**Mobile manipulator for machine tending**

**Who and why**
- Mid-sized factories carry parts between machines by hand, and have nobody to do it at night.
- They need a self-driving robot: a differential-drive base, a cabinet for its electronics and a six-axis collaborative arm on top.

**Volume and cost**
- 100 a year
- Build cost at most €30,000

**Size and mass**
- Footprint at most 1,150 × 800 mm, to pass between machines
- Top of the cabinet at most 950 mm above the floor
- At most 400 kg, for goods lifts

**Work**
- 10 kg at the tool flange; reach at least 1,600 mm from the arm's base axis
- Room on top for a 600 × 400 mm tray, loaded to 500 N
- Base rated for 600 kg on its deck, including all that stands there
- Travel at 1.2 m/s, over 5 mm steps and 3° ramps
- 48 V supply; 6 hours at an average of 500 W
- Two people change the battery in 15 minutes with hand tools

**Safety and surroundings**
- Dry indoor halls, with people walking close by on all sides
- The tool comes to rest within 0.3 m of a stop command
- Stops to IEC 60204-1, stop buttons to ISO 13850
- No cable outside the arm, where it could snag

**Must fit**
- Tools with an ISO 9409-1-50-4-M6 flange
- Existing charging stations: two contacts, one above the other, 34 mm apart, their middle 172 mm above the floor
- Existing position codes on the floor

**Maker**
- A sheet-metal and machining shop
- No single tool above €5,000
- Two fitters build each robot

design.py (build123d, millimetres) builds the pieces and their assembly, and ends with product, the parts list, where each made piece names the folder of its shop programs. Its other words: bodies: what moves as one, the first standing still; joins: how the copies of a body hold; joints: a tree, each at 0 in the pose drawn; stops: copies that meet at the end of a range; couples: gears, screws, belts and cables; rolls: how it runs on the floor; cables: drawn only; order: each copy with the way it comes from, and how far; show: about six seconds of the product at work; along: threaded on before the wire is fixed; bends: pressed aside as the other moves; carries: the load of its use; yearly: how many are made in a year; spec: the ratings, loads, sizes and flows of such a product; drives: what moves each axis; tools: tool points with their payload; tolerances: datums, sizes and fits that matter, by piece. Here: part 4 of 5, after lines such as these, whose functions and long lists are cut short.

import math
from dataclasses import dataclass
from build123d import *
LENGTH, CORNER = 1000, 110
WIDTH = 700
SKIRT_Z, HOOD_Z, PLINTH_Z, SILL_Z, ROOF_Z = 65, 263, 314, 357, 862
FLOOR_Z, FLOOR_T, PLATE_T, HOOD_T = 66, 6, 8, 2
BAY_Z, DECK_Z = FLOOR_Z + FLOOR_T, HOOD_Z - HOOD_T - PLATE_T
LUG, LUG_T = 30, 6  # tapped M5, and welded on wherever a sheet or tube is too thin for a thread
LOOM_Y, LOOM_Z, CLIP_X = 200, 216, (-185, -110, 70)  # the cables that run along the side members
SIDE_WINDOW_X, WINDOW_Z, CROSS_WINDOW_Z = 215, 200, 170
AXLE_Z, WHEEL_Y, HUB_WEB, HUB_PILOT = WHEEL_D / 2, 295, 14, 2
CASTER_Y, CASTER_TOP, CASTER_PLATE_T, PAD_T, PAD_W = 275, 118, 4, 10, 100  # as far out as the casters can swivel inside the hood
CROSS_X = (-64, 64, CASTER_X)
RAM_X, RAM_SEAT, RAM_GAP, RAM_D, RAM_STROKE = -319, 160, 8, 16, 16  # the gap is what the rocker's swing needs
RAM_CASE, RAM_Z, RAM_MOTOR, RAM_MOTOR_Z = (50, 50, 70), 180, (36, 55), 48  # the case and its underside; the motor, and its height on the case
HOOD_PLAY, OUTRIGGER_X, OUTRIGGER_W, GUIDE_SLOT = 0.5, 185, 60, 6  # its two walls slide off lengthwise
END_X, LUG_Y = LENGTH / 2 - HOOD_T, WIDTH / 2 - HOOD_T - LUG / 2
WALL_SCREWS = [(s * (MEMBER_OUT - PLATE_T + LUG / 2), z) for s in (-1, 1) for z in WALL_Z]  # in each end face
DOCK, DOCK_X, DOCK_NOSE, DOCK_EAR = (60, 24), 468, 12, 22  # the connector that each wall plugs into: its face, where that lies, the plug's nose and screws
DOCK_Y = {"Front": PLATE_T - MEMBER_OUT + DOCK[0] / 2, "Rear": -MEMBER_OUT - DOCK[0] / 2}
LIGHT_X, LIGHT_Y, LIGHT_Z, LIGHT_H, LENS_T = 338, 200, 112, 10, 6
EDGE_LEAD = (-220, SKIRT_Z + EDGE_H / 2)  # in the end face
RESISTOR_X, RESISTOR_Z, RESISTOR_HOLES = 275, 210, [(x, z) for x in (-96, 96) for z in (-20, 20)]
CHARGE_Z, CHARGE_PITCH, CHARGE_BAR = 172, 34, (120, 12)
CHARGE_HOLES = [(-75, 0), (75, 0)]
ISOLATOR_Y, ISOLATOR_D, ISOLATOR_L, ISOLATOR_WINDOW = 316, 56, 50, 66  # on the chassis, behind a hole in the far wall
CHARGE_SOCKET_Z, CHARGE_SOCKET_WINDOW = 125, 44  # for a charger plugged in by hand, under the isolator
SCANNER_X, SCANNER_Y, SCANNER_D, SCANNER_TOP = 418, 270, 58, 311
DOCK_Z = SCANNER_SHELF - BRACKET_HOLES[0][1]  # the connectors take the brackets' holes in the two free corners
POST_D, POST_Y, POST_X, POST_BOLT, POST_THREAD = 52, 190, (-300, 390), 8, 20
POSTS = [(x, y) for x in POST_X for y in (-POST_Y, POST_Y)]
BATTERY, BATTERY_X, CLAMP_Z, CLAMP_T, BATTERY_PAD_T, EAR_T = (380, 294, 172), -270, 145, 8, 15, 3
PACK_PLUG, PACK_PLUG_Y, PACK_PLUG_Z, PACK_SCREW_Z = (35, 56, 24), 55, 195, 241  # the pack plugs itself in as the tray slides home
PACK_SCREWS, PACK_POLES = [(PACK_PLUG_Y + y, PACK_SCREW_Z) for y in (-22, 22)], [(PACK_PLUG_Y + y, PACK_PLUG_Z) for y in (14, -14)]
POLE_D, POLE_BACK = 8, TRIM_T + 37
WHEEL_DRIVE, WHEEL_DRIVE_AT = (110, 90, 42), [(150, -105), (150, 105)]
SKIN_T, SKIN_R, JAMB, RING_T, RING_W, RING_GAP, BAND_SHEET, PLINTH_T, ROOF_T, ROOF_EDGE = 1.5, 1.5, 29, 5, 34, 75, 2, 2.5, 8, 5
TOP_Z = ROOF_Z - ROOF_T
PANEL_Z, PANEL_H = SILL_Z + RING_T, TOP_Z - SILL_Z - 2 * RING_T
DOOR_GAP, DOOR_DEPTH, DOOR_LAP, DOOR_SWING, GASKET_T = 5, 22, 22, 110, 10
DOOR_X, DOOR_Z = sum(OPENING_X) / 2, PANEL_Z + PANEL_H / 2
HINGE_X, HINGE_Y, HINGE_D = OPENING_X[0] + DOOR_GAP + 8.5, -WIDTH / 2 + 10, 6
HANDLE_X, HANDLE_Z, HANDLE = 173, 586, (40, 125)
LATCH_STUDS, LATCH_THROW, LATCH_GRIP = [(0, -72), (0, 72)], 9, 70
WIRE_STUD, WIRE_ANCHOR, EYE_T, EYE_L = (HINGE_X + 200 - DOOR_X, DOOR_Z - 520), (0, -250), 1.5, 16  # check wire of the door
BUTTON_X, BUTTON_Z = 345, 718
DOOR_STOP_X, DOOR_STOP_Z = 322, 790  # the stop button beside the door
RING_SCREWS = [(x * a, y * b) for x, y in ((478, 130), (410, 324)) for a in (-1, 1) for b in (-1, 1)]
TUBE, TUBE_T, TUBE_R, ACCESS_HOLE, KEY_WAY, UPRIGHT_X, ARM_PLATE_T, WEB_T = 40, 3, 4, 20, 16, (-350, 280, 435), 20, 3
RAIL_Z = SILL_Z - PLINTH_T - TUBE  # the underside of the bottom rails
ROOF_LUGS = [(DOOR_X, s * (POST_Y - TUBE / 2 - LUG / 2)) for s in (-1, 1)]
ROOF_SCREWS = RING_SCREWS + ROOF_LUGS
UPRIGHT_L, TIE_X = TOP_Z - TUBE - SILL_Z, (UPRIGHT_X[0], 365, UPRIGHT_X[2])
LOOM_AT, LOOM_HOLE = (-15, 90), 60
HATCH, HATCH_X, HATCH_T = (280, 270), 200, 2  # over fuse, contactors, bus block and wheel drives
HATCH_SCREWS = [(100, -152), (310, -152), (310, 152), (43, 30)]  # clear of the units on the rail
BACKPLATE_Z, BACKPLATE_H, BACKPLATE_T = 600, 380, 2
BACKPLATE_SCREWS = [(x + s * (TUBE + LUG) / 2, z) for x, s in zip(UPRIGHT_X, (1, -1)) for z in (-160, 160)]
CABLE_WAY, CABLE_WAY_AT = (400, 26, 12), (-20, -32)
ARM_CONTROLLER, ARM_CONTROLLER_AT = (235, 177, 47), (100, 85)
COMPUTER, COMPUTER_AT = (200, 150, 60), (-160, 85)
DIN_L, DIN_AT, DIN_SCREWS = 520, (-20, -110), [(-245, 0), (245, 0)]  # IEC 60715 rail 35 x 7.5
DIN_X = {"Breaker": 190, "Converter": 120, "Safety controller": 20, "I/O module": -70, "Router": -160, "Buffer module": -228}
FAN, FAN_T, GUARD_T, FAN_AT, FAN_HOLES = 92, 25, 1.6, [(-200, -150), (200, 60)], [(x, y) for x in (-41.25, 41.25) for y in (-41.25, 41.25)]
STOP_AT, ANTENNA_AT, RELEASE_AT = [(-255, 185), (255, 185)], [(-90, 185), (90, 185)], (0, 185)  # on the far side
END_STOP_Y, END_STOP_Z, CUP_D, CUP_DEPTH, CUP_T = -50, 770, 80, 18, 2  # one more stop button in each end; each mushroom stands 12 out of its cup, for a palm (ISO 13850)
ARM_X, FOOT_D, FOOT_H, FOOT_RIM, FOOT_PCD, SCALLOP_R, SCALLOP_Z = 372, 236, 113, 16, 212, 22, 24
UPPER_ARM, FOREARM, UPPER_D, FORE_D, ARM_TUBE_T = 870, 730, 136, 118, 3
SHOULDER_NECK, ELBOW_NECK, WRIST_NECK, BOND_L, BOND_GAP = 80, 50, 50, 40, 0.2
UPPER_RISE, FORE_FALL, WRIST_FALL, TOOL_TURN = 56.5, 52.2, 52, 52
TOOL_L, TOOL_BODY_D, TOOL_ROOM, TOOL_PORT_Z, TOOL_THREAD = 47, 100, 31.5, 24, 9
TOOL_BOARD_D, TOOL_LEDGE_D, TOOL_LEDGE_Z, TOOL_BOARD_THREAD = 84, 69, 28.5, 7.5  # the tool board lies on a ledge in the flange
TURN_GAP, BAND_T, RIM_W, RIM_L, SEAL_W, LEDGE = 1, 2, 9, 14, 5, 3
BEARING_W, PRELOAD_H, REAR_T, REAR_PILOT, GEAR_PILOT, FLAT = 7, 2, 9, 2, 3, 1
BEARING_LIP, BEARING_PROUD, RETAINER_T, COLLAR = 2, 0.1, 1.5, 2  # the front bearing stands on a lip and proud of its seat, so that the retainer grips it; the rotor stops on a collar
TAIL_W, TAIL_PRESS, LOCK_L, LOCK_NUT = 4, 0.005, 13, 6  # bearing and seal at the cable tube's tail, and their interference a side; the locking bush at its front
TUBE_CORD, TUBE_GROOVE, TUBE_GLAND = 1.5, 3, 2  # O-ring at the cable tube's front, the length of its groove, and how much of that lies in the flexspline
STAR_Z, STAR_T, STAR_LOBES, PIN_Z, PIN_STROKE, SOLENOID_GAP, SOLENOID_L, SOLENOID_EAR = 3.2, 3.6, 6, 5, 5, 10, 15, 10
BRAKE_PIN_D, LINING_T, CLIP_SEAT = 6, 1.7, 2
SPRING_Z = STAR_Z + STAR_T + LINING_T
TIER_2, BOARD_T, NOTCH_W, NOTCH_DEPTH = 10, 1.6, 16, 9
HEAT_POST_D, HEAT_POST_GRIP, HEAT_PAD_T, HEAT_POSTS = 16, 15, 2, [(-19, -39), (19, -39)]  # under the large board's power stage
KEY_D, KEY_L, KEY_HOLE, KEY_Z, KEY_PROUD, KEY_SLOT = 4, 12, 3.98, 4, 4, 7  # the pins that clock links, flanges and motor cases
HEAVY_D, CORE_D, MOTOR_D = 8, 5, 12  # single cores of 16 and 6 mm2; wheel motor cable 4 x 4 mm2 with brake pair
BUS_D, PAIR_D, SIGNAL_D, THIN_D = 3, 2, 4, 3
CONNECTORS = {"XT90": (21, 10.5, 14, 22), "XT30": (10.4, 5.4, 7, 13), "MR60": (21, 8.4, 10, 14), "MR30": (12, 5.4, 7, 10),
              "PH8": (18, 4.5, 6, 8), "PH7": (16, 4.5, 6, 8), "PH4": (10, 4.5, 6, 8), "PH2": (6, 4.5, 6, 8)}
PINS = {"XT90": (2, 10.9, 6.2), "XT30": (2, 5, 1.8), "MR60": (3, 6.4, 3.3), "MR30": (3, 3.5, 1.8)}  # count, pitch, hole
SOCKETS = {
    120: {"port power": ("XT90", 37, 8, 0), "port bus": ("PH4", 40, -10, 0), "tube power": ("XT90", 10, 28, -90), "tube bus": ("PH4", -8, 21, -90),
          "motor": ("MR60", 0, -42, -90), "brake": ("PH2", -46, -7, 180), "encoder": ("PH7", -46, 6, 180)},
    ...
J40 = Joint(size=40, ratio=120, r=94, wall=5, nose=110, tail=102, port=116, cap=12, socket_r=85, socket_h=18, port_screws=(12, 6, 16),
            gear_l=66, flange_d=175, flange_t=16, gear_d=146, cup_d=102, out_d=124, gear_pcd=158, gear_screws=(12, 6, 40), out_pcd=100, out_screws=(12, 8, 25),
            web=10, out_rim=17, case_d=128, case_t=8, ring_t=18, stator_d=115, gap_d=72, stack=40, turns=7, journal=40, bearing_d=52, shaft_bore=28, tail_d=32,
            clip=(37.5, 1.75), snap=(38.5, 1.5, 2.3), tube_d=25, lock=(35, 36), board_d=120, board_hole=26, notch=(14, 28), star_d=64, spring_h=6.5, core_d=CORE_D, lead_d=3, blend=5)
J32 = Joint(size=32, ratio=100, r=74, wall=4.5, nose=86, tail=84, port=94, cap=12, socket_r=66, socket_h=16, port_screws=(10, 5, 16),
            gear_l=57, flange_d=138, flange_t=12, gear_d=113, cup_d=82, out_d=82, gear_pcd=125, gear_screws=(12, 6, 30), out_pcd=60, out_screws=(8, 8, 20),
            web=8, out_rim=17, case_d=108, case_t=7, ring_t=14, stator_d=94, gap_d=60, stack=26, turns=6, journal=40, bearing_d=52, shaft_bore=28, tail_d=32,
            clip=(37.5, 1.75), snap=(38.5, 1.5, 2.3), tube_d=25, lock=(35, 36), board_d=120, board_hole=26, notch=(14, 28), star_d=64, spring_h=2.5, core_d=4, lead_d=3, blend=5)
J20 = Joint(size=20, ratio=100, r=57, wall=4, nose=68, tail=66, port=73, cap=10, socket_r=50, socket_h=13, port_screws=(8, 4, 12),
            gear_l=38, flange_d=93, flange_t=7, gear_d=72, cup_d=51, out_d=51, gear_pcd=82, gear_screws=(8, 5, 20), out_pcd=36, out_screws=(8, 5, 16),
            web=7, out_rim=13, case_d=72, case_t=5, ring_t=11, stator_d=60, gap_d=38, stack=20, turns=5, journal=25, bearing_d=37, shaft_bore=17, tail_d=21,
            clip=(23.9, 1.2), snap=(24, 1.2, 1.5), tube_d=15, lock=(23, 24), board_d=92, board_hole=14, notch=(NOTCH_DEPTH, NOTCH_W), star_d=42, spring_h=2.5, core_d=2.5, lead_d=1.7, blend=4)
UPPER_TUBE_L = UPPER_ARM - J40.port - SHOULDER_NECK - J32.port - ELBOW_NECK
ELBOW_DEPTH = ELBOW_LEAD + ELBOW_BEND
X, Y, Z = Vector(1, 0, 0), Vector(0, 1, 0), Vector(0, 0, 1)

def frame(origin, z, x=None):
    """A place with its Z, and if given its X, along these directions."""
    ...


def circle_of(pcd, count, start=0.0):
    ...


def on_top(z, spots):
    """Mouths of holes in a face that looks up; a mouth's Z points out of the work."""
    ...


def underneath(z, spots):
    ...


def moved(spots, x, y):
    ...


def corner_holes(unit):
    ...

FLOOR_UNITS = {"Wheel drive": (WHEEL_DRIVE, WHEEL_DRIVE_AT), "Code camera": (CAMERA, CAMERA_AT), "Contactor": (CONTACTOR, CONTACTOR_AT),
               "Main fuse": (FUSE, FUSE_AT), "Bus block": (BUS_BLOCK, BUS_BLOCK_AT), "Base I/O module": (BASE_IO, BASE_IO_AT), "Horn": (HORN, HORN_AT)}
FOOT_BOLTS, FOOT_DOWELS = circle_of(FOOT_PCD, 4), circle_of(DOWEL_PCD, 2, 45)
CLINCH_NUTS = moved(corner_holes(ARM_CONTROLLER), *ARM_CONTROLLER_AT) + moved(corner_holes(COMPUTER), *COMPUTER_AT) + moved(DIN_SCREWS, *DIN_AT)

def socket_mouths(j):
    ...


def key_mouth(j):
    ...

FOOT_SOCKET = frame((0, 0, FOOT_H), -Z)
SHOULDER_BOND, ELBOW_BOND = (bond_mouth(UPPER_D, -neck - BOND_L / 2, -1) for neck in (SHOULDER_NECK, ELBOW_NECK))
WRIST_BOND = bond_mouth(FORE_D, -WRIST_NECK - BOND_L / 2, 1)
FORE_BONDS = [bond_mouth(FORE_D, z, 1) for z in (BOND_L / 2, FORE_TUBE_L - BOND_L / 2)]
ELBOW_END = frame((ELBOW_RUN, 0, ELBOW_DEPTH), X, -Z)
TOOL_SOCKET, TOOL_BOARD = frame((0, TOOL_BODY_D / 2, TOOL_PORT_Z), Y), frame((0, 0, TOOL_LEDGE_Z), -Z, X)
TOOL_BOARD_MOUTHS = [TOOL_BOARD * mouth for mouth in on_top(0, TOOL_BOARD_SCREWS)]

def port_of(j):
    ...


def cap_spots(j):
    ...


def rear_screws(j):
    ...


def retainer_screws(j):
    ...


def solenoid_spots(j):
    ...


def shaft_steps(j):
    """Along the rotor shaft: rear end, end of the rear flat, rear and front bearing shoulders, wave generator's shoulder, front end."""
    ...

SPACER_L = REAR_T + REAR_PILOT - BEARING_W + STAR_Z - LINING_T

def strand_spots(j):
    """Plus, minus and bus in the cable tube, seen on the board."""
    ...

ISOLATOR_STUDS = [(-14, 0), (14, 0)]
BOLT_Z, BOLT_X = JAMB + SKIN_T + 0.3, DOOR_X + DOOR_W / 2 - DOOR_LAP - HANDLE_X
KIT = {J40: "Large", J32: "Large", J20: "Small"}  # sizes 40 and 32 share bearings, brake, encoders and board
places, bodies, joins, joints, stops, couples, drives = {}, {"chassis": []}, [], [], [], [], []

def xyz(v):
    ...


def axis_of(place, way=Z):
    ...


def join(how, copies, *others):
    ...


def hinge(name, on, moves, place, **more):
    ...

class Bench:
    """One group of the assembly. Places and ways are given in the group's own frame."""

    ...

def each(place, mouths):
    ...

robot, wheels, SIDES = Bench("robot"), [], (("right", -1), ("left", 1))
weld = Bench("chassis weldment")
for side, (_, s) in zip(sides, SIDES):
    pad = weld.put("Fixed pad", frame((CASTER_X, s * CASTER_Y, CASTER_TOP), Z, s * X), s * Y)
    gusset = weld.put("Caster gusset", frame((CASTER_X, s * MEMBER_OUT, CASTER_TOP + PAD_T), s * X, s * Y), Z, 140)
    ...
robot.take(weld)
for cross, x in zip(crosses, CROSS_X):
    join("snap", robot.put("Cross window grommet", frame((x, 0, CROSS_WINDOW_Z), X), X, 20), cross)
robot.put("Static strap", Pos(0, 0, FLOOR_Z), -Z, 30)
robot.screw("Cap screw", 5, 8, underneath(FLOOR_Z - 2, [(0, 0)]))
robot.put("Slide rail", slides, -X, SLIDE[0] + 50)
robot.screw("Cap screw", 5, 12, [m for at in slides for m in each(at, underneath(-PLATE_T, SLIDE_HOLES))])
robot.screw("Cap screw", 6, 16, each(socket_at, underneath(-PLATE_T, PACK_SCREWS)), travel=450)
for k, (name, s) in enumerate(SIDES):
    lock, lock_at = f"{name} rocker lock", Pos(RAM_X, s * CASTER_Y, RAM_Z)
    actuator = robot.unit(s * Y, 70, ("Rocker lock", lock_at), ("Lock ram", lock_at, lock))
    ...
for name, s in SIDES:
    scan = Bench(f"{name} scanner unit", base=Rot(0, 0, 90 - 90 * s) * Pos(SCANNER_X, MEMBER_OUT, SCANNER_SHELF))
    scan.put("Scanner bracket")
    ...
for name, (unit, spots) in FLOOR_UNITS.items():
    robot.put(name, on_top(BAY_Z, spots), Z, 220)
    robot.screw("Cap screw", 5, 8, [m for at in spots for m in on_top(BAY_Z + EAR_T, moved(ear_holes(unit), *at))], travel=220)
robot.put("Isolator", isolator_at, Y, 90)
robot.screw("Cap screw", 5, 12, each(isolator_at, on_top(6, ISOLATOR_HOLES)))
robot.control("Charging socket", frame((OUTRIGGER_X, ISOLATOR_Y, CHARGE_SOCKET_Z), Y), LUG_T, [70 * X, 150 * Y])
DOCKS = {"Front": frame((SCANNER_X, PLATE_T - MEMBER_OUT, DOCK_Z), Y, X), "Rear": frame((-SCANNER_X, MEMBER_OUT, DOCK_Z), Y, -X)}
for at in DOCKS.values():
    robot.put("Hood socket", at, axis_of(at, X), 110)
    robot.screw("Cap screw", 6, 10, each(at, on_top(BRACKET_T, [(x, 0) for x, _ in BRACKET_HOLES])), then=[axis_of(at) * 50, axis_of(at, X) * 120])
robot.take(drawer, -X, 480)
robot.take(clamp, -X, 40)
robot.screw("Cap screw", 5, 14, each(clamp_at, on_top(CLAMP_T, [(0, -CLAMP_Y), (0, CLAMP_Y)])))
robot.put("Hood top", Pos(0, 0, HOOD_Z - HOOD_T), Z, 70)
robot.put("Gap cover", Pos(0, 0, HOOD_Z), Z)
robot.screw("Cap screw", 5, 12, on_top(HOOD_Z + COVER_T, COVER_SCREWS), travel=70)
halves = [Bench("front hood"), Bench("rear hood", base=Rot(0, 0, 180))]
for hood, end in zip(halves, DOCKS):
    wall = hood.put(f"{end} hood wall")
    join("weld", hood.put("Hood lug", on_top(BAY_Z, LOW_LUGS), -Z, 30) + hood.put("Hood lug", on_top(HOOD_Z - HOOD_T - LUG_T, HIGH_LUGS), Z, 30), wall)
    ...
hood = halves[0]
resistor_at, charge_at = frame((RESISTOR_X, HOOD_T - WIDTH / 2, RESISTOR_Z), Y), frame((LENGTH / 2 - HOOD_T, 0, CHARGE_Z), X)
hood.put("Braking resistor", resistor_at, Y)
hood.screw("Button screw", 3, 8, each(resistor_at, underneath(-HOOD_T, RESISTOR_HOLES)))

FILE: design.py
insulator, *bars = hood.unit(-X, 40, ("Charge block", charge_at), *[("Charge bar", charge_at * Pos(0, s * CHARGE_PITCH / 2, HOOD_T)) for s in (-1, 1)])
join("press", bars, insulator)  # moulded in, as the plate is sold
hood.screw("Button screw", 4, 10, each(charge_at, on_top(HOOD_T, CHARGE_HOLES)))
for hood in halves:
    robot.take(hood, axis_of(hood.base, X), 520)
    robot.screw("Button screw", 5, 8, [hood.base * frame((LENGTH / 2, *at), X) for at in WALL_SCREWS])

# Cabinet frame, MIG welded
cabinet, weld = Bench("cabinet"), Bench("cabinet frame")
plate = weld.put("Plinth plate", Pos(0, 0, SILL_Z - PLINTH_T))
rail_z = RAIL_Z + TUBE / 2
rails = weld.put("Bottom rail", [Pos(0, s * POST_Y, rail_z) for _, s in SIDES], -Z)
ties = weld.put("Cross tube", [frame((x, 0, rail_z), Z, Y) for x in TIE_X], -Z)
bands = [weld.put("Plinth band", frame((0, 0, PLINTH_Z), Z, end * X), end * X, 520) for end in (1, -1)]
join("weld", rails + bands, plate)
join("weld", ties, *rails)
join("weld", *bands)
join("weld", weld.put("Frame lug", underneath(SILL_Z - PLINTH_T, HATCH_SCREWS + [WIRE_ANCHOR]), -Z), plate)
near, far = (weld.put("Upright", [frame((x, s * POST_Y, SILL_Z), -Y, Z) for x in UPRIGHT_X], Z) for _, s in SIDES)
join("weld", near + far, plate)
for k, (x, z) in enumerate(BACKPLATE_SCREWS):
    join("weld", weld.put("Frame lug", frame((x, POST_Y - TUBE / 2, BACKPLATE_Z + z), Y), Y), far[k // 2])
rails = weld.put("Top rail", [Pos(0, s * POST_Y, TOP_Z - TUBE / 2) for _, s in SIDES], Z)
for rail, row, spot, (_, s) in zip(rails, (near, far), ROOF_LUGS, SIDES):
    join("weld", row + [weld.put("Frame lug", Pos(*spot, TOP_Z - LUG_T), Z)], rail)
    join("weld", weld.put("Column web", frame((sum(UPRIGHT_X[1:]) / 2, s * (POST_Y + TUBE / 2), SILL_Z + UPRIGHT_L / 2), s * Y), s * Y), *row[1:])
join("weld", [weld.put("Cross tube", frame((UPRIGHT_X[0], 0, TOP_Z - TUBE / 2), Z, Y), Z), weld.put("Arm plate", Pos(ARM_X, 0, TOP_Z), Z)], *rails)
cabinet.take(weld)
join("snap", cabinet.put("Grommet", Pos(*LOOM_AT, SILL_Z - PLINTH_T), Z, 30), plate)
cabinet.put("Floor hatch", Pos(0, 0, SILL_Z), Z, 40, then=[-200 * X, -550 * Y])
cabinet.screw("Button screw", 5, 10, on_top(SILL_Z + HATCH_T, HATCH_SCREWS), travel=40, then=[-200 * X, -550 * Y])
cabinet.put("Wire eye", Pos(*WIRE_ANCHOR, SILL_Z), Z)
cabinet.screw("Button screw", 5, 10, on_top(SILL_Z + EYE_T, [WIRE_ANCHOR]))
join("glue", cabinet.put("Cable clip", frame((UPRIGHT_X[1] - TUBE / 2, -POST_Y, BUTTON_Z), -X), -X), near[1])

# Backplate
panel = Bench("electrical panel", base=frame((0, POST_Y - TUBE / 2 - BACKPLATE_T, BACKPLATE_Z), -Y, X))
backplate = panel.put("Backplate")
join("press", panel.put("Clinch nut", underneath(-BACKPLATE_T, CLINCH_NUTS), -Z, 20), backplate)
join("snap", panel.put("Backplate grommet", Pos(*CABLE_WAY_AT, -BACKPLATE_T / 2), Z, 20), backplate)
for name, unit, at in (("Arm controller", ARM_CONTROLLER, ARM_CONTROLLER_AT), ("Computer", COMPUTER, COMPUTER_AT)):
    panel.put(name, Pos(*at), Z)
    panel.screw("Button screw", 4, 8, on_top(EAR_T, moved(corner_holes(unit), *at)))
rail = panel.put("DIN rail", Pos(*DIN_AT), Z)
panel.screw("Button screw", 4, 6, on_top(1, moved(DIN_SCREWS, *DIN_AT)))
for name, x in DIN_X.items():
    join("clamp", panel.put(name, Pos(x, DIN_AT[1]), -X, DIN_L), rail)
cabinet.take(panel, -Y, 150)
cabinet.screw("Cap screw", 5, 8, each(panel.base, on_top(0, BACKPLATE_SCREWS)), travel=420)

# Shell, stitch welded from inside
shell = Bench("cabinet shell")
sill = shell.put("Shell ring", Pos(0, 0, SILL_Z))
skins = [shell.put("Front panel", Pos(0, 0, PANEL_Z), Z), shell.put("Rear panel", Pos(0, 0, PANEL_Z) * Rot(0, 0, 180), Z)]
far_side, jambs = frame((DOOR_X, WIDTH / 2, DOOR_Z), -Y, X), frame((DOOR_X, JAMB - WIDTH / 2, DOOR_Z), Y, X)
flats = [shell.put("Side panel", far_side, Y), shell.put("Door frame", jambs, Y)]
join("weld", flats, *skins)
join("weld", skins + flats, sill, shell.put("Shell ring", Pos(0, 0, TOP_Z - RING_T), Z))
gasket = shell.put("Door gasket", jambs * Pos(0, 0, -GASKET_T), -Y)
join("glue", gasket, flats[1])
shell.control("Start button", frame((BUTTON_X, -WIDTH / 2, BUTTON_Z), -Y), SKIN_T)
for name, spots in (("Brake release switch", [RELEASE_AT]), ("Antenna", ANTENNA_AT)):
    for mouth in each(far_side, underneath(0, spots)):
        shell.control(name, mouth, SKIN_T)
front_stop, rear_stop = (frame((end * LENGTH / 2, END_STOP_Y, END_STOP_Z), end * X) for end in (1, -1))
for mouth in each(far_side, underneath(0, STOP_AT)) + [rear_stop, frame((DOOR_STOP_X, -WIDTH / 2, DOOR_STOP_Z), -Y)]:
    shell.stop_button(mouth)
shell.put("Fan", each(far_side, on_top(SKIN_T, FAN_AT)), -Y)
shell.put("Fan guard", each(far_side, on_top(SKIN_T + FAN_T, FAN_AT)), -Y)
fan_screws = [h for at in FAN_AT for h in moved(FAN_HOLES, *at)]
shell.screw("Button screw", 4, 10, each(far_side, underneath(0, fan_screws) + on_top(SKIN_T + FAN_T + GUARD_T, fan_screws)))

door = Bench("door unit", "door", frame((DOOR_X, -WIDTH / 2, DOOR_Z), Y, X))
leaf, latch_at = door.put("Door"), Pos(HANDLE_X - DOOR_X, DOOR_Z - HANDLE_Z, 0)
join("press", door.put("Door stud", each(latch_at, on_top(0, LATCH_STUDS)) + [Pos(*WIRE_STUD)], -Z, 20), leaf)
door.put("Wire eye", Pos(*WIRE_STUD, SKIN_T), Z, 20)
door.put("Door nut", Pos(*WIRE_STUD, SKIN_T + EYE_T), Z, 20)
pivots = [Pos(HINGE_X, HINGE_Y, PANEL_Z), frame((HINGE_X, HINGE_Y, PANEL_Z + PANEL_H), -Z)]
shell.put("Door spacer", pivots, -Y, 30)
shell.take(door, -Y, 80)
for pivot in pivots:
    shell.put("Door pivot", pivot, axis_of(pivot), 14, then=[axis_of(pivot) * 60 + 60 * X, 120 * Y, 600 * Z])
latch_at = door.base * latch_at
latch_body, bolt = shell.unit(Y, 100, ("Latch", latch_at, "door"), ("Latch bolt", latch_at, "latch bolt"), then=[500 * Z])
shell.put("Door nut", each(latch_at, on_top(SKIN_T + 3, LATCH_STUDS)), Y, 100, "door", then=[500 * Z])
hinge("door", "chassis", "door", pivots[1], range=[0, DOOR_SWING], after={"latch": LATCH_THROW}, holds_by=[bolt, flats[1]])
joints.append({"name": "latch", "type": "slide", "on": "door", "moves": "latch bolt", "at": [HANDLE_X, BOLT_Z - WIDTH / 2, HANDLE_Z], "axis": [-1, 0, 0], "range": [0, LATCH_THROW]})
stops += [{"joint": "door", "at": 0, "between": [leaf, gasket]}, {"joint": "door", "at": DOOR_SWING, "between": [leaf, skins[1]]},
          *[{"joint": "latch", "at": at, "between": [bolt, latch_body]} for at in (0, LATCH_THROW)]]
cabinet.take(shell, Z, 520)
cabinet.screw("Cap screw", 5, 8, underneath(SILL_Z - PLINTH_T, RING_SCREWS), travel=60)
cabinet.stop_button(front_stop, [600 * Z])
robot.take(cabinet, Z)
robot.screw("Cap screw", POST_BOLT, 20, on_top(RAIL_Z + TUBE_T, POSTS), travel=600)
join("press", robot.put("Dowel", on_top(TOP_Z - 12, moved(FOOT_DOWELS, ARM_X, 0)), Z, 30), "Arm plate-1")
roof = robot.put("Roof", Pos(0, 0, TOP_Z), Z, 40)
robot.screw("Sunk screw", 5, 14, on_top(ROOF_Z, ROOF_SCREWS))
join("press", robot.put("Roof plug", on_top(ROOF_Z, POSTS), Z, 20), roof)


# The arm
def leaning(angle):
    return Vector(-math.cos(math.radians(angle)), 0, math.sin(math.radians(angle)))


def next_housing(j, before):
    """The distance between two housings when the output of the one before sits in the port of this one."""
    return before.out_z + j.port


upper_way, fore_way, wrist_way = leaning(UPPER_RISE), leaning(-FORE_FALL), leaning(-WRIST_FALL)
tool_way = -Y * math.cos(math.radians(TOOL_TURN)) - leaning(90 - WRIST_FALL) * math.sin(math.radians(TOOL_TURN))
foot_at = Pos(ARM_X, 0, ROOF_Z)
base_at = frame((ARM_X, 0, ROOF_Z + FOOT_H + J40.out_z), -Z, Y)
shoulder_at = frame(base_at.position + Y * next_housing(J40, J40), -Y, upper_way)
elbow_at = frame(shoulder_at.position + upper_way * UPPER_ARM, -Y, -upper_way)
bend_at = frame(elbow_at.position - Y * J32.out_z, -Y, fore_way)
wrist_1_at = frame(bend_at.position - Y * ELBOW_DEPTH + fore_way * FOREARM, Y, -fore_way)
wrist_2_at = frame(wrist_1_at.position + Y * next_housing(J20, J20), wrist_way, -Y)
wrist_3_at = frame(wrist_2_at.position + wrist_way * next_housing(J20, J20), tool_way, -wrist_way)
tool_at = wrist_3_at * Pos(0, 0, J20.out_z)
BEND = UPPER_RISE + FORE_FALL

# name, size, the housing's place and body, the socket that takes the output and its body, whether the housing is the moving side, range, torques, speed, brake spring
AXES = [
    ("J1 base", J40, base_at, "shoulder", foot_at * FOOT_SOCKET, "chassis", True, [-360, 360], 450, 800, 120, "Base"),
    ("J2 shoulder", J40, shoulder_at, "upper arm", base_at * port_of(J40), "shoulder", True, [-360, 360], 450, 800, 120, "Shoulder"),
    ("J3 elbow", J32, elbow_at, "upper arm", bend_at, "forearm", False, [-165 - BEND, 165 - BEND], 200, 430, 180, "Elbow"),
    ("J4 wrist 1", J20, wrist_1_at, "forearm", wrist_2_at * port_of(J20), "wrist 1", False, [-360, 360], 50, 105, 180, "Wrist"),
    ("J5 wrist 2", J20, wrist_2_at, "wrist 1", wrist_3_at * port_of(J20), "wrist 2", False, [-360, 360], 50, 105, 180, "Wrist"),
    ("J6 flange", J20, wrist_3_at, "wrist 2", tool_at, "tool", False, [-360, 360], 50, 105, 180, "Wrist"),
]


def build_joint(name, j, at, body, socket, out_body, housing_moves, travel, rated, peak, speed, brake):
    """The module as it leaves the bench: its cap is still off. It opens again from both ends without breaking a bond: board, locking bush and tube; then flange and reducer, or circlip and brake."""
    n, kit, spin, slip, deep = j.size, KIT[j], f"{name} rotor", f"{name} star", j.nose + j.tail
    unit, motor, shaft, output, back, hollow = (Bench(f"{name} {part}", b, at) for part, b in (
        ("module", body), ("motor", body), ("shaft", spin), ("output", out_body), ("rear plate", body), ("tube", out_body)))
    out, rear, tail_z = at.inverse() * socket, frame((0, 0, j.rear_z), -Z, X), shaft_steps(j)[0]
    count, m, length = j.gear_screws

    case = motor.put(f"Motor case {n}")
    motor.pin(Pos(j.gear_pcd / 2, 0, j.gear_z), -0.5, case)
    front_rings = motor.unit(Z, 20, (f"{kit} bearing outer ring", Pos(0, 0, j.bearing_z)), (f"{kit} bearing inner ring", Pos(0, 0, j.bearing_z), spin))
    motor.put(f"{kit} bearing retainer", Pos(0, 0, j.bearing_z + BEARING_W), Z, 20)
    motor.screw("Button screw", 3, 8, on_top(j.bearing_z + BEARING_W + RETAINER_T, retainer_screws(j)))
    coils = motor.put(f"Stator {n}", Pos(0, 0, j.iron_z), -Z, 70)
    spindle = shaft.put(f"Rotor shaft {n}")
    magnets = shaft.put(f"Rotor {n}", Pos(0, 0, j.iron_z), -Z, 90)
    tail_lip = shaft.put(f"{kit} tail seal", Pos(0, 0, tail_z + TAIL_W), -Z, 20)
    tail_rings = shaft.unit(-Z, 20, (f"{kit} tail outer ring", Pos(0, 0, tail_z)), (f"{kit} tail inner ring", Pos(0, 0, tail_z), out_body))
    motor.take(shaft, -Z, 120)
    snap = motor.put(f"{kit} snap ring", Pos(0, 0, j.bearing_z + BEARING_W), Z, 40, spin)

    barrel = unit.put(f"Housing {n}")
    unit.take(motor, Z, deep)
    _, cup, wave = unit.unit(Z, j.gear_l + 20, (f"Circular spline {n}", Pos(0, 0, j.gear_z)), (f"Flexspline {n}", out * Pos(0, 0, -j.gear_l), out_body),
                             (f"Wave generator {n}", Pos(0, 0, j.gear_z), spin))
    unit.screw("Cap screw", m, length, on_top(j.gear_z + j.flange_t, circle_of(j.gear_pcd, count, 180 / count)), travel=j.gear_l + length)
    seal = unit.put(f"Shaft seal {n}", Pos(0, 0, j.nose - SEAL_W), Z, 20)
    flange = output.put(f"Output flange {n}", out)
    output.pin(out * key_mouth(j), KEY_PROUD, flange)
    unit.take(output, Z, 40)
    unit.screw("Cap screw", *j.out_screws[1:], each(out, on_top(j.web, circle_of(j.out_pcd, j.out_screws[0]))), out_body)

    bearing_z = j.rim_z + REAR_PILOT - BEARING_W
    plate = back.put(f"Rear plate {n}", Pos(0, 0, j.rear_z))
    lead_way = back.put(f"{kit} lead bush", Pos(0, j.lead_r, j.rear_z), -Z, 20)
    back.put(f"{kit} preload washer", Pos(0, 0, bearing_z - PRELOAD_H), Z, 20)
    rear_rings = back.unit(Z, 20, (f"{kit} bearing outer ring", Pos(0, 0, bearing_z)), (f"{kit} bearing inner ring", Pos(0, 0, bearing_z), spin))  # the outer ring slides on the washer
    unit.take(back, -Z, j.tail)
    unit.screw("Sunk screw", 3, 16, underneath(j.rear_z, rear_screws(j)), travel=j.tail)
    pin_at = rear * frame((j.solenoid_x, 0, PIN_Z), X)
    coil, pin = unit.unit(-Z, j.tail, ("Brake solenoid", rear * Pos(j.solenoid_x, 0, 0)), ("Brake pin", pin_at, f"{name} brake pin"))
    unit.screw("Cap screw", 3, 8, each(rear, on_top(2, solenoid_spots(j))), travel=j.tail)
    _, lining, star, *_ = (unit.put(piece, rear * Pos(0, 0, z), -Z, j.tail, b) for piece, z, b in (
        (f"{kit} brake spacer", STAR_Z - LINING_T - SPACER_L, spin), (f"{kit} brake lining", STAR_Z - LINING_T, spin), (f"{kit} brake star", STAR_Z, slip),
        (f"{kit} brake lining", STAR_Z + STAR_T, spin), (f"{brake} brake spring", SPRING_Z, spin), (f"{kit} motor encoder ring", j.motor_ring_z, spin)))
    clip = unit.put(f"{kit} circlip", rear * Pos(0, 0, j.motor_ring_z + CLIP_SEAT), -Z, j.tail, spin)
    posts = circle_of(j.post_pcd, 4, 45)
    unit.put(f"Standoff {j.tier_1}", each(rear, on_top(0, posts)), -Z, j.tail)
    unit.put(f"{kit} encoder reader", rear * Pos(0, 0, j.tier_1), -Z, j.tail)
    unit.put(f"Standoff {TIER_2}", each(rear, on_top(j.tier_1 + BOARD_T, posts)), -Z, j.tail)
    tube = hollow.put(f"Cable tube {n}", Pos(0, 0, j.tube_z))
    out_ring = hollow.put(f"{kit} output encoder ring", Pos(0, 0, j.tube_z), -Z, 20)
    unit.take(hollow, -Z, deep + 30)
    unit.put(f"{kit} tube seal", out * Pos(0, 0, -TUBE_CORD / 2), Z, 30, out_body)
    bush = unit.put(f"{kit} locking bush", out, Z, 30, out_body)
    for spot in HEAT_POSTS * (kit == "Large"):
        post = unit.put("Long heat post" if j is J40 else "Heat post", rear * Pos(*spot), -Z, j.tail)
        unit.screw("Cap screw", 3, 20, [rear * Pos(*spot, HEAT_POST_GRIP)], travel=j.tail)
        join("glue", unit.put("Heat pad", rear * Pos(*spot, j.heat_post_l), -Z, j.tail), post)
    electronics = Bench(f"{name} board", body, at)
    board, sockets = electronics.put(f"{kit} drive board", board_of(j)), {}
    for use, (kind, *_) in SOCKETS[j.board_d].items():
        sockets[use] = electronics.put(f"{kind} socket", socket_of(j, use), -Z, 20)
    join("snap", electronics.put(f"Cable grip {n}", board_of(j), -Z, 20), board)
    unit.take(electronics, -Z, j.tail)
    unit.screw("Cap screw", 3, 6, each(board_of(j), on_top(BOARD_T, posts)), travel=j.tail)
    plug_in(unit, j, sockets, "motor", "brake", "encoder", "tube bus", *["tube power"] * (out_body != "tool"))  # the last joint passes no 48 V on
    for use in ("port power", "port bus"):  # the module is held at its port while the neighbour's leads come in with their plugs on
        join("press", through_notch(unit, j, use), sockets[use])

    join("glue", [magnets, wave], spindle)
    join("press", [front_rings[1], rear_rings[1]], spindle)  # push fits js5, held on their shoulders by the snap ring and the brake's spring
    join("press", [tail_lip, tail_rings[0]], spindle)  # the outer ring turns under the load and is tight; the inner ring is a sliding fit on the tube
    join("snap", [clip, snap], spindle)
    join("glue", [coils, front_rings[0]], case)
    join("glue", out_ring, tube)
    join("press", bush, tube, flange)  # by its cone, which the nut draws tight and lets go
    join("press", seal, barrel)
    join("solder", sockets.values(), board)
    join("snap", lead_way, plate)
    hinge(name, *((out_body, body) if housing_moves else (body, out_body)), at, range=travel)
    hinge(spin, body, spin, at)
    hinge(slip, spin, slip, at * rear * Pos(0, 0, STAR_Z), holds_by=[lining, star])
    couples.append({"follows": spin, "drive": name, "ratio": j.ratio if housing_moves else -j.ratio, "between": [wave, cup], "unit": True})
    drives.append({"joint": name, "by": [coils, magnets], "rated": rated, "peak": peak, "speed": speed, "brake": True})
    joints.append({"name": f"{name} brake", "type": "slide", "on": body, "moves": f"{name} brake pin", "at": xyz((at * pin_at).position), "axis": xyz(axis_of(at * pin_at)),
                   "range": [0, PIN_STROKE], "holds_by": [pin, coil]})  # the coil holds it in, and its own spring pushes it out
    stops.extend({"joint": f"{name} brake", "at": end, "between": [pin, coil]} for end in (0, PIN_STROKE))
    return unit


def plug_in(bench, j, sockets, *uses):
    for use in uses:
        plug = bench.put(f"{SOCKETS[j.board_d][use][0]} plug", socket_of(j, use), -Z, j.tail)
        join("press", plug, sockets[use])  # mated, and held by its contacts


def through_notch(bench, j, use):
    """The way of a port plug, from its place outward: off its socket, across to the board's notch, through that, and out of the port."""
    kind, x, y, _ = SOCKETS[j.board_d][use]
    _, depth, high, _ = CONNECTORS[kind]
    lift, across = high + 1, j.board_d / 2 - j.notch[0] + depth / 2 + 1
    moves = [(across - x, 0, 0), (0, y, 0), (0, 0, lift + BOARD_T + j.rear_z - j.board_z - 2), (j.port, 0, 0)]
    return bench.put(f"{kind} plug", socket_of(j, use), -Z, lift, then=[axis_of(bench.base, Vector(move)) for move in moves])


def close_joint(k):
    """The cap goes on once the module is seated."""
    name, j, at, body, *_ = AXES[k]
    late = Bench(name, body, at)
    late.put(f"Cap {j.size}", frame((0, 0, -j.tail), -Z), -Z, 40)
    late.screw("Cap screw", 3, 10, underneath(-j.tail - 3.5, cap_spots(j)), locked=False)
    robot.steps += late.steps


def board_of(j):
    return frame((0, 0, j.board_z), -Z, X)


def socket_of(j, use):
    _, x, y, side = SOCKETS[j.board_d][use]
    return board_of(j) * Pos(x, y, BOARD_T) * Rot(0, 0, side)


def close_socket(j, socket, body, copy):
    """The ring of radial screws, and the band over them."""
    robot.screw("Sunk screw", *j.port_screws[1:], each(socket, socket_mouths(j)), body)
    join("glue", robot.put(f"Band {j.size}", socket, body=body, in_place="wound"), copy)


modules = [build_joint(*axis) for axis in AXES]
foot = robot.put("Foot", foot_at, Z, 30)
robot.screw("Cap screw", 10, 50, each(foot_at, on_top(SCALLOP_Z, FOOT_BOLTS)), travel=100)
robot.take(modules[0], Z, 40)
close_socket(J40, AXES[0][4], "chassis", foot)
robot.take(modules[1], Y, 40)
close_socket(J40, AXES[1][4], "shoulder", "Housing 40-1")
close_joint(0)

# Each link is bonded in a fixture that holds its two ends square and in line; its pins are reamed and driven there
link, lower, upper = Bench("upper arm link", "upper arm"), shoulder_at * port_of(J40), elbow_at * port_of(J32)
tube = link.put("Upper arm tube", upper * Pos(0, 0, -ELBOW_NECK - UPPER_TUBE_L))
for piece, j, at, way, bond in (("Shoulder fitting", J40, lower, -upper_way, SHOULDER_BOND), ("Elbow fitting", J32, upper, upper_way, ELBOW_BOND)):
    end = link.put(piece, at, way)
    join("glue", end, tube)
    link.pin(at * bond, -0.2, tube, end)
    link.pin(at * key_mouth(j), KEY_PROUD, end)
robot.take(link, upper_way, 40)
close_socket(J40, lower, "upper arm", "Housing 40-2")
close_joint(1)
robot.take(modules[2], upper_way, 40)
close_socket(J32, upper, "upper arm", "Housing 32-1")
close_joint(2)

link, lower = Bench("forearm link", "forearm"), wrist_1_at * port_of(J20)
tube, bend = link.put("Forearm tube", bend_at * ELBOW_END), link.put("Elbow", bend_at, -fore_way)
end = link.put("Wrist fitting", lower, fore_way)
join("glue", [bend, end], tube)
link.pin(bend_at * ELBOW_END * FORE_BONDS[0], -0.2, tube, bend)
link.pin(lower * WRIST_BOND, -0.2, tube, end)
link.pin(lower * key_mouth(J20), KEY_PROUD, end)
robot.take(link, -Y, 40)
close_socket(J32, bend_at, "forearm", bend)
for k, (way, socket, body) in enumerate(((fore_way, lower, "forearm"), (Y, AXES[3][4], "wrist 1"), (wrist_way, AXES[4][4], "wrist 2"))):
    robot.take(modules[3 + k], way, 25)
    close_socket(J20, socket, body, f"Housing 20-{k + 1}")
    close_joint(3 + k)

tool = Bench("tool unit", "tool", tool_at)
tool_flange = tool.put("Tool flange")
tool.put("Tool socket", TOOL_SOCKET, Y, 20)
electronics = Bench("tool board", "tool", tool_at * TOOL_BOARD)
board = electronics.put("Tool board")
TOOL_PLUGS = {use: (kind, Pos(x, y, BOARD_T) * Rot(0, 0, side)) for use, (kind, x, y, side) in SOCKETS[TOOL_BOARD_D].items()}
sockets = [electronics.put(f"{kind} socket", at, Z, 20) for kind, at in TOOL_PLUGS.values()]
join("solder", sockets, board)
tool.take(electronics, -Z, 50)
tool.screw("Cap screw", 3, 8, [mouth * Pos(0, 0, BOARD_T) for mouth in TOOL_BOARD_MOUTHS], travel=50)
for socket, (kind, at) in zip(sockets, TOOL_PLUGS.values()):
    join("press", tool.put(f"{kind} plug", TOOL_BOARD * at, -Z, 50), socket)  # mated, and held by its contacts
robot.take(tool, tool_way, 30)
close_socket(J20, tool_at, "tool", tool_flange)

# ---------------------------------------------------------------- electrics
#
# Rails
#   48 V (51.2 V), 100 A, 16 mm2: battery > its socket > main fuse > isolator > bus block. Drawing the tray unplugs the battery.
#   Charging, 58.4 V, 20 A: contacts > front hood plug > third contactor > bus block. The base I/O module closes it only in the dock, so the bars are dead to the touch.
#   Charging by hand, 20 A, 2.5 mm2: charging socket > fused way of the bus block, with no contactor between, so that a charger wakes a pack that has cut off.
#     Its pilot goes to the base I/O module and bars travel. A shift takes four fifths of the pack.
#   48 V switched, 100 A: bus block > two contactors in series, with precharge > bus block > wheel drives and breaker.
#   48 V wheels, 25 A and 60 A peak each, fused 40 A, 6 mm2: bus block > wheel drive; 4 mm2 on to its motor.
#   48 V arm, 45 A, 85 A peak, 6 mm2: 40 A breaker > arm controller > boards of J1 to J3. J1 and J2 draw 27 A rated and 48 A peak each, J3 17 A;
#     the controller keeps the sum of the six within the rail.
#   48 V wrists, 14 A: J3's board > 4 mm2 > boards of J4 to J6, each with a 15 A fuse at its inlet, and 1.5 mm2 between them.
#   24 V, 10 A: converter > computer, router, safety controller, arm controller, both I/O modules, buffer module.
#   24 V standing, 2 A: arm controller > bus lead > every board of the arm, and back by the 48 V minus. No stop cuts it: controllers, encoders and tool stay alive.
#   24 V 1 A and 12 V: on each drive board from the switched 48 V, for brake and gate drivers. 3.3 V, for controller and encoders, comes by diodes from either 24 V.
#   24 V tool, 1 A: standing 24 V > electronic fuse of the tool board > tool socket.
# Loads, their drivers and their cables
#   Joint motors: half bridges of the joint's board, three leads through the rear plate. Joint brakes: its brake output, twin lead.
#   Joint encoders: its SPI port, 7-core lead. Tool board: bus lead from the board of J6, through the hollow shaft.
#   Tool socket: tool board, 8-core lead with 24 V, two inputs, two outputs and RS-485. The arm's CAN bus does not leave the flange.
#   Wheel motors and brakes: wheel drives, motor cable. Wheel encoders: wheel drives, encoder cable, and on to the safety controller. Braking resistor: chopper of the right drive.
#   Scanner data, code camera, LED strips, horn, battery management, rocker locks: base I/O module, one cable each. Fans: I/O module.
#   Brake release: the key switch puts the buffer module's 24 V on both wheel brakes and opens the stop circuit, so that a dead vehicle can be pushed away.
# Stop circuit, in two channels and all on wires of its own
#   Into the safety controller: five stop buttons, both scanners' OSSD pairs, both contact edges, both wheel encoders, the rocker locks' end signals, and the start button.
#   Out of it: stop 1, stop 2 and safe torque off of the arm controller and of each wheel drive, the scanners' field inputs, both contactors,
#     and the precharge relay, which closes for a second after a reset only.
#   Buttons and edges make a stop of category 1 (IEC 60204-1): the drives brake, then torque is cut, the contactors open and the brakes close. The start button resets it.
#   A scanner makes a protective stop of category 2: the drives brake and hold under power, watched for standstill, and go on 2 s after the field is clear.
#   The wheels' speeds choose the field: 1.2 m ahead at 1.5 m/s, 0.5 m at 0.7 m/s, the body's outline below 0.1 m/s for docking, where the edges guard,
#     and 3.9 m round J1, less the station, when the rockers are locked.
#   Only a loss of power drops the pins into turning stars, which then slip. Each brake is tried against its motor at every start.
# Limits in the controller
#   The vehicle travels with the arm drawn in over the roof and the rams up. The arm reaches out only while it is parked and both rams stand on the rockers.
#   The arm starts and stops on a ramp of 0.5 s. Tool and elbow are held to 1 m/s, so they stop within 0.25 m, and the arm's momentum about J1 to 40 N m s, or 80 N m on the ramp.
#   The controller works out each tyre's load from the pose, and slows the move until the ramp asks no more than 0.6 of it: to half of those limits at the least,
#     stretched over a front corner. The wrists keep their full speeds, and J1 has its own with the arm drawn in.
#   With 10 kg at full reach, inertia included, the floor's force then stays between 105 behind the axle, 240 ahead and 170 to the side; the casters stand at 340 and 250 or more.
#   Each joint's zero is stored against the pin in its output flange, and the finished arm is calibrated.
# Through the joints run loose, fine-stranded single cores with FEP insulation and a four-core bus lead, with no common sheath: they lay up round each other as a joint turns.
# Each module's leads are threaded through its tube and get their plugs on the bench; the arm is then joined, and parted, at the port plugs.
# Elsewhere each cable carries its own return, but for the single cores of the 48 V rails.
# The plugs and terminals of the bought units in base and cabinet are not drawn

cables, BEND_RADII = [], 3.3


def cable(d, colour, *corners):
    """Runs through corners (body, point), each rounded."""
    points = [Vector(point) for _, point in corners]
    ways = [(b - a).normalized() for a, b in zip(points, points[1:])]
    through = [(corners[0][0], points[0], ways[0])]
    for (body, _), at, a, b in zip(corners[1:], points[1:], ways, ways[1:]):
        half, r = math.radians(a.get_angle(b)) / 2, BEND_RADII * d
        if half < 0.1:
            through.append((body, at, a + b))
        else:
            through += [(body, at - a * r * math.tan(half), a), (body, at + (b - a).normalized() * r * (1 / math.cos(half) - 1), a + b), (body, at + b * r * math.tan(half), b)]
    through.append((corners[-1][0], points[-1], ways[-1]))
    cables.append({"d": d, "finish": f"{colour} rubber", "through": [[body, xyz(at), xyz(way.normalized())] for body, at, way in through]})


def on(body, place, *points):
    return [(body, (place * Pos(point)).position) for point in points]


def plug_mouth(j, use, across=0):
    """On the board: where a lead enters its plug."""
    _, depth, _, entry = CONNECTORS[SOCKETS[j.board_d][use][0]]
    return (board_of(j).inverse() * socket_of(j, use) * Pos(depth / 2, across, entry)).position


def rise(j, use, x, y, across=0):
    """On the board: a lead comes up at x, y and turns into its plug."""
    mouth = plug_mouth(j, use, across)
    return [(x, y, mouth.Z), mouth]


def joint_leads(_, j, at, body, *rest):
    board, rear, edge = at * board_of(j), j.board_z - j.rear_z, j.board_d / 2 - 3.5
    d, pitch = j.lead_d, PINS[SOCKETS[j.board_d]["motor"][0]][1]
    for k, colour, (x, y) in zip((-1, 0, 1), ("red", "black", "blue"), circle_of(1.2 * d, 3, 150)):
        start, notch = (x, y - j.lead_r), (k * 1.2 * d, -edge)
        cable(d, colour, *on(body, board, (*start, rear - REAR_T - 3), (*start, rear + 7), (*notch, -9), *rise(j, "motor", *notch, k * pitch)))
    coil = (j.solenoid_x - SOLENOID_L + 2.5, -3)
    cable(PAIR_D, "red", *on(body, board, (*coil, rear + 2 * PIN_Z), *rise(j, "brake", *coil)))
    reader = rear + j.tier_1 + BOARD_T / 2
    cable(PAIR_D, "grey", *on(body, board, (-j.code_d / 2 - 0.5, 3, reader), (-edge, 3, reader), *rise(j, "encoder", -edge, 3)))


def strand(j, k):
    """Plus, minus or bus: its plug, its pole there, and its place in the row in which the three pass a port."""
    pitch = PINS[SOCKETS[j.board_d]["port power"][0]][1]
    return ("power" if k < 2 else "bus"), (pitch / 2, -pitch / 2, 0)[k], (1 - k) * (max(j.core_d, CORE_D * (j is J32)) + 0.3)


def through_tube(axis, k):
    """From the board through the hollow shaft, and out of the output flange."""
    _, j, at, body, socket, out_body, *_ = axis
    (use, pole, side), spot = strand(j, k), strand_spots(j)[k]
    return on(body, at * board_of(j), *reversed(rise(j, f"tube {use}", *spot, pole)), (*spot, -20)) + on(out_body, socket, (0, -side, 0))


def through_port(axis, k, back=0):
    """From the side port, past the motor, to the board."""
    _, j, at, body, *_ = axis
    (use, pole, side), x = strand(j, k), j.case_d / 2 + 5
    return on(body, at * board_of(j), (x, side, j.board_z + back), *rise(j, f"port {use}", x, side, pole))


for axis in AXES:
    joint_leads(*axis)
CONTROL_Y = POST_Y - TUBE / 2 - BACKPLATE_T - 28
for k, colour in enumerate(("red", "black", "violet")):
    size, side = lambda j: j.core_d if k < 2 else BUS_D, strand(J40, k)[2]
    z = BACKPLATE_Z + ARM_CONTROLLER_AT[1] + 2 * side
    feed = on("chassis", Pos(), (ARM_CONTROLLER_AT[0] + ARM_CONTROLLER[0] / 2, CONTROL_Y, z), (UPRIGHT_X[1] + 20, CONTROL_Y, z), (ARM_X, side, z))
    cable(size(J40), colour, *feed, *reversed(through_tube(AXES[0], k)))
    cable(size(J40), colour, *through_tube(AXES[1], k), *through_port(AXES[0], k))
    cable(size(J40), colour, *reversed(through_port(AXES[1], k, 6 * k)), *through_port(AXES[2], k, 6 * k))
    bend = on("forearm", bend_at, (0, -side, 50), (55, -side, ELBOW_DEPTH))
    cable(size(J32), colour, *through_tube(AXES[2], k), *bend, *through_port(AXES[3], k))
    for before, after in (AXES[3:5], AXES[4:6]):
        cable(size(J20), colour, *through_tube(before, k), *through_port(after, k))
bus_in, tool_out = ((TOOL_BOARD * at * Pos(CONNECTORS[kind][1] / 2, 0, CONNECTORS[kind][3])).position for kind, at in TOOL_PLUGS.values())
cable(BUS_D, "violet", *through_tube(AXES[5], 2)[:-1], *on("tool", tool_at, (-3, 0, 0), (-3, 0, TOOL_LEDGE_Z - 0.5), bus_in - 5 * X, bus_in))
cable(THIN_D, "grey", *on("tool", tool_at, tool_out, tool_out + 5 * Y, (0, TOOL_BODY_D / 2 - 12, TOOL_PORT_Z), (0, TOOL_BODY_D / 2 - 7, TOOL_PORT_Z)))


# Base and cabinet
def lead(d, colour, *points):
    cable(d, colour, *[("chassis", point) for point in points])


def level(point, z):
    return (*point[:2], z)


def arch(d, colour, a, b, z):
    lead(d, colour, a, level(a, z), level(b, z), b)


def terminal(name, x, y, k=0):
    """On top of a unit of the floor plate."""
    unit, spots = FLOOR_UNITS[name]
    return (spots[k][0] + x, spots[k][1] + y, BAY_Z + unit[2])


def rail_terminal(name, x, top, y=0):
    """On the top (1) or the bottom (-1) of a unit on the DIN rail."""
    return (DIN_X[name] + x, CONTROL_Y + y, BACKPLATE_Z + DIN_AT[1] + 45 * top)


def from_io(d, colour, x, y, z, *points):
    start = terminal("Base I/O module", x, y)
    lead(d, colour, start, level(start, z), *points)


PACK_X, STUD_Y, SWITCH_Y = CROSS_X[0] + PLATE_T / 2 + POLE_BACK, ISOLATOR_Y - ISOLATOR_L - 20, WIDTH / 2 - 45
for (y, z), colour, end in zip(PACK_POLES, ("red", "black"), (terminal("Main fuse", -25, 0), terminal("Bus block", -28, -15))):
    lead(HEAVY_D, colour, (PACK_X, y, z), (130, y, z - 8), level(end, z - 8), end)
from_io(SIGNAL_D, "violet", -14, -12, 165, (30, PACK_PLUG_Y, 165), (10, PACK_PLUG_Y, PACK_PLUG_Z), (PACK_X, PACK_PLUG_Y, PACK_PLUG_Z))
fused, bus, (x1, x2) = terminal("Main fuse", 25, 0), terminal("Bus block", -28, 15), (OUTRIGGER_X - x for x, _ in ISOLATOR_STUDS)
lead(HEAVY_D, "red", fused, level(fused, WINDOW_Z), (x1, fused[1], WINDOW_Z), (x1, STUD_Y, WINDOW_Z))
lead(HEAVY_D, "red", (x2, STUD_Y, WINDOW_Z), (x2, -50, WINDOW_Z), level(bus, WINDOW_Z), bus)
arch(HEAVY_D, "red", terminal("Bus block", -16, 15), terminal("Contactor", -15, 8), 185)
arch(HEAVY_D, "red", terminal("Contactor", 15, 0), terminal("Contactor", 15, 0, 1), 165)
arch(HEAVY_D, "red", terminal("Contactor", -5, -8, 1), terminal("Bus block", 0, 15), 165)
arch(HEAVY_D, "orange", terminal("Contactor", -15, 0, 2), terminal("Bus block", 28, -15), CHARGE_Z)
arch(THIN_D, "grey", terminal("Base I/O module", 14, -12), terminal("Contactor", 0, 18, 2), 150)
arch(5, "green", terminal("Base I/O module", -14, 0), terminal("Code camera", 0, 0), 150)
arch(THIN_D, "grey", terminal("Base I/O module", 14, 12), terminal("Horn", 0, 0), 145)
from_socket = lambda dx: [(OUTRIGGER_X + dx, ISOLATOR_Y - 45, CHARGE_SOCKET_Z), (OUTRIGGER_X + dx, 240, CHARGE_SOCKET_Z), (240 + 2 * dx, 205, 178), (240 + 2 * dx, 140, 178)]
lead(6, "orange", *from_socket(3), level(terminal("Bus block", 8, 0), 178), terminal("Bus block", 8, 0))
from_io(THIN_D, "grey", 4, 20, 178, *reversed(from_socket(-4)))  # its pilot

for k, (name, s) in enumerate(SIDES):
    for colour, pole in (("red", 0), ("black", 8)):
        arch(CORE_D, colour, terminal("Bus block", -18 + 12 * k, pole - 20), terminal("Wheel drive", 42, 25 * s + pole, k), 144 + 65 * k + pole)
    arch(SIGNAL_D, "violet", terminal("Base I/O module", -14, 30 * s), terminal("Wheel drive", 36, -35 * s, k), 135)
    for d, colour, y in ((MOTOR_D, "orange", 10), (5, "green", -10)):
        start, motor = terminal("Wheel drive", -42, y * s, k), (0, s * (WHEEL_DRIVE_AT[1][1] + y), AXLE_Z + 50)
        cable(d, colour, ("chassis", start), ("chassis", level(start, 192)), (f"{name} rocker", level(motor, 192)), (f"{name} rocker", motor))

# On each wall of the hood, every lead ends at the wall's plug
for hood, end, over in zip(halves, DOCKS, (DOCK_Z + 34, DOCK_Z)):
    (wide, high), y, x, lamp, front = DOCK, DOCK_Y[end], END_X - 18, LIGHT_Y + 10, end == "Front"
    into_plug = lambda x, lead_y, z: [(x, lead_y, z), (x, y - wide / 2, z)] if front else [(x, lead_y, DOCK_Z - high / 2)]
    from_lamp = lambda s: [(LENGTH / 2 - LENS_T - 2, s * lamp, LIGHT_Z), (x, s * lamp, LIGHT_Z)]
    across = [(x, y + 20, over), (x, y + 20, DOCK_Z + high / 2)] if front else [(x, y + wide / 2, over)]
    cable(THIN_D, "grey", *on("chassis", hood.base, *from_lamp(-1), *into_plug(x, -lamp, DOCK_Z - 6)))
    cable(THIN_D, "grey", *on("chassis", hood.base, *from_lamp(1), (x, lamp, over), *across))
    cable(THIN_D, "yellow", *on("chassis", hood.base, (LENGTH / 2, *EDGE_LEAD), (x - 6, *EDGE_LEAD), *into_plug(x - 6, EDGE_LEAD[0], DOCK_Z)))
x, y, WALL_Y = END_X - 10, DOCK_Y["Front"], WIDTH / 2 - 18
lead(HEAVY_D, "orange", (x, -85, DOCK_Z), (x, y + DOCK[0] / 2, DOCK_Z))
lead(5, "white", (RESISTOR_X + 85, -WALL_Y, RESISTOR_Z), (425, -WALL_Y, RESISTOR_Z), (x, -275, DOCK_Z + 6), (x, y - DOCK[0] / 2, DOCK_Z + 6))

# From the two sockets and the scanners
back, charge, chopper = DOCK_X - 24, terminal("Contactor", 15, 0, 2), terminal("Wheel drive", 42, 5)
lead(HEAVY_D, "orange", (back, y + 22, DOCK_Z - 6), (back - 39, y + 22, DOCK_Z - 6), level(charge, DOCK_Z - 6), charge)
lead(5, "white", (back, y + 16, DOCK_Z + 6), level(chopper, DOCK_Z + 6), chopper)
from_front = lambda z: [(back, y + 2, z), (back - 20, y + 2, z), (380, -105, z + 20)]
from_rear = lambda dy, dz: [(-back, LOOM_Y + 4 * dy, DOCK_Z), (-425, LOOM_Y + 4 * dy, DOCK_Z), (-375, LOOM_Y + dy, LOOM_Z + dz), (130 + 2 * dy, LOOM_Y + dy, LOOM_Z + dz)]
from_scanner = lambda dy, x: [(SCANNER_X - 30, SCANNER_Y + dy, 222), (x, SCANNER_Y + dy, 222), (x, 125, 222)]
from_rear_scanner = lambda dy, dz: [(30 - SCANNER_X, 3 * dy - SCANNER_Y, 222 + 2 * dz), (-370, 3 * dy - SCANNER_Y, 222 + 2 * dz), (-370, dy - LOOM_Y, LOOM_Z + dz), (140 - 2 * dy, dy - LOOM_Y, LOOM_Z + dz),
                                    (140 - 2 * dy, -125, LOOM_Z + dz)]
from_io(THIN_D, "grey", 14, -22, DOCK_Z + 14, *reversed(from_front(DOCK_Z - 6)))
from_io(THIN_D, "grey", -14, 22, LOOM_Z - 3, (136, 130, LOOM_Z - 3), *reversed(from_rear(3, -3)))
from_io(5, "green", 14, 30, 222, *reversed(from_scanner(5, 290)))
from_io(5, "green", 14, -30, LOOM_Z + 3, *reversed(from_rear_scanner(-3, 3)))
for _, s in SIDES:
    start, lane, z = (RAM_X + RAM_CASE[0] / 2 + RAM_MOTOR[1], s * CASTER_Y, RAM_Z + RAM_MOTOR_Z), s * LOOM_Y + 3.5, LOOM_Z + 3.5
    from_io(SIGNAL_D, "grey", -4, 28 * s, z, (140 + 16 * s, 125 * s, z), (140 + 16 * s, lane, z), (-150, lane, z), (start[0] + 25, *start[1:]), start)

# The loom through the plinth; each run ends where it turns upward
safety = lambda k: rail_terminal("Safety controller", 40 - 8 * (k % 7), -1, -15 - 20 * (k // 7))
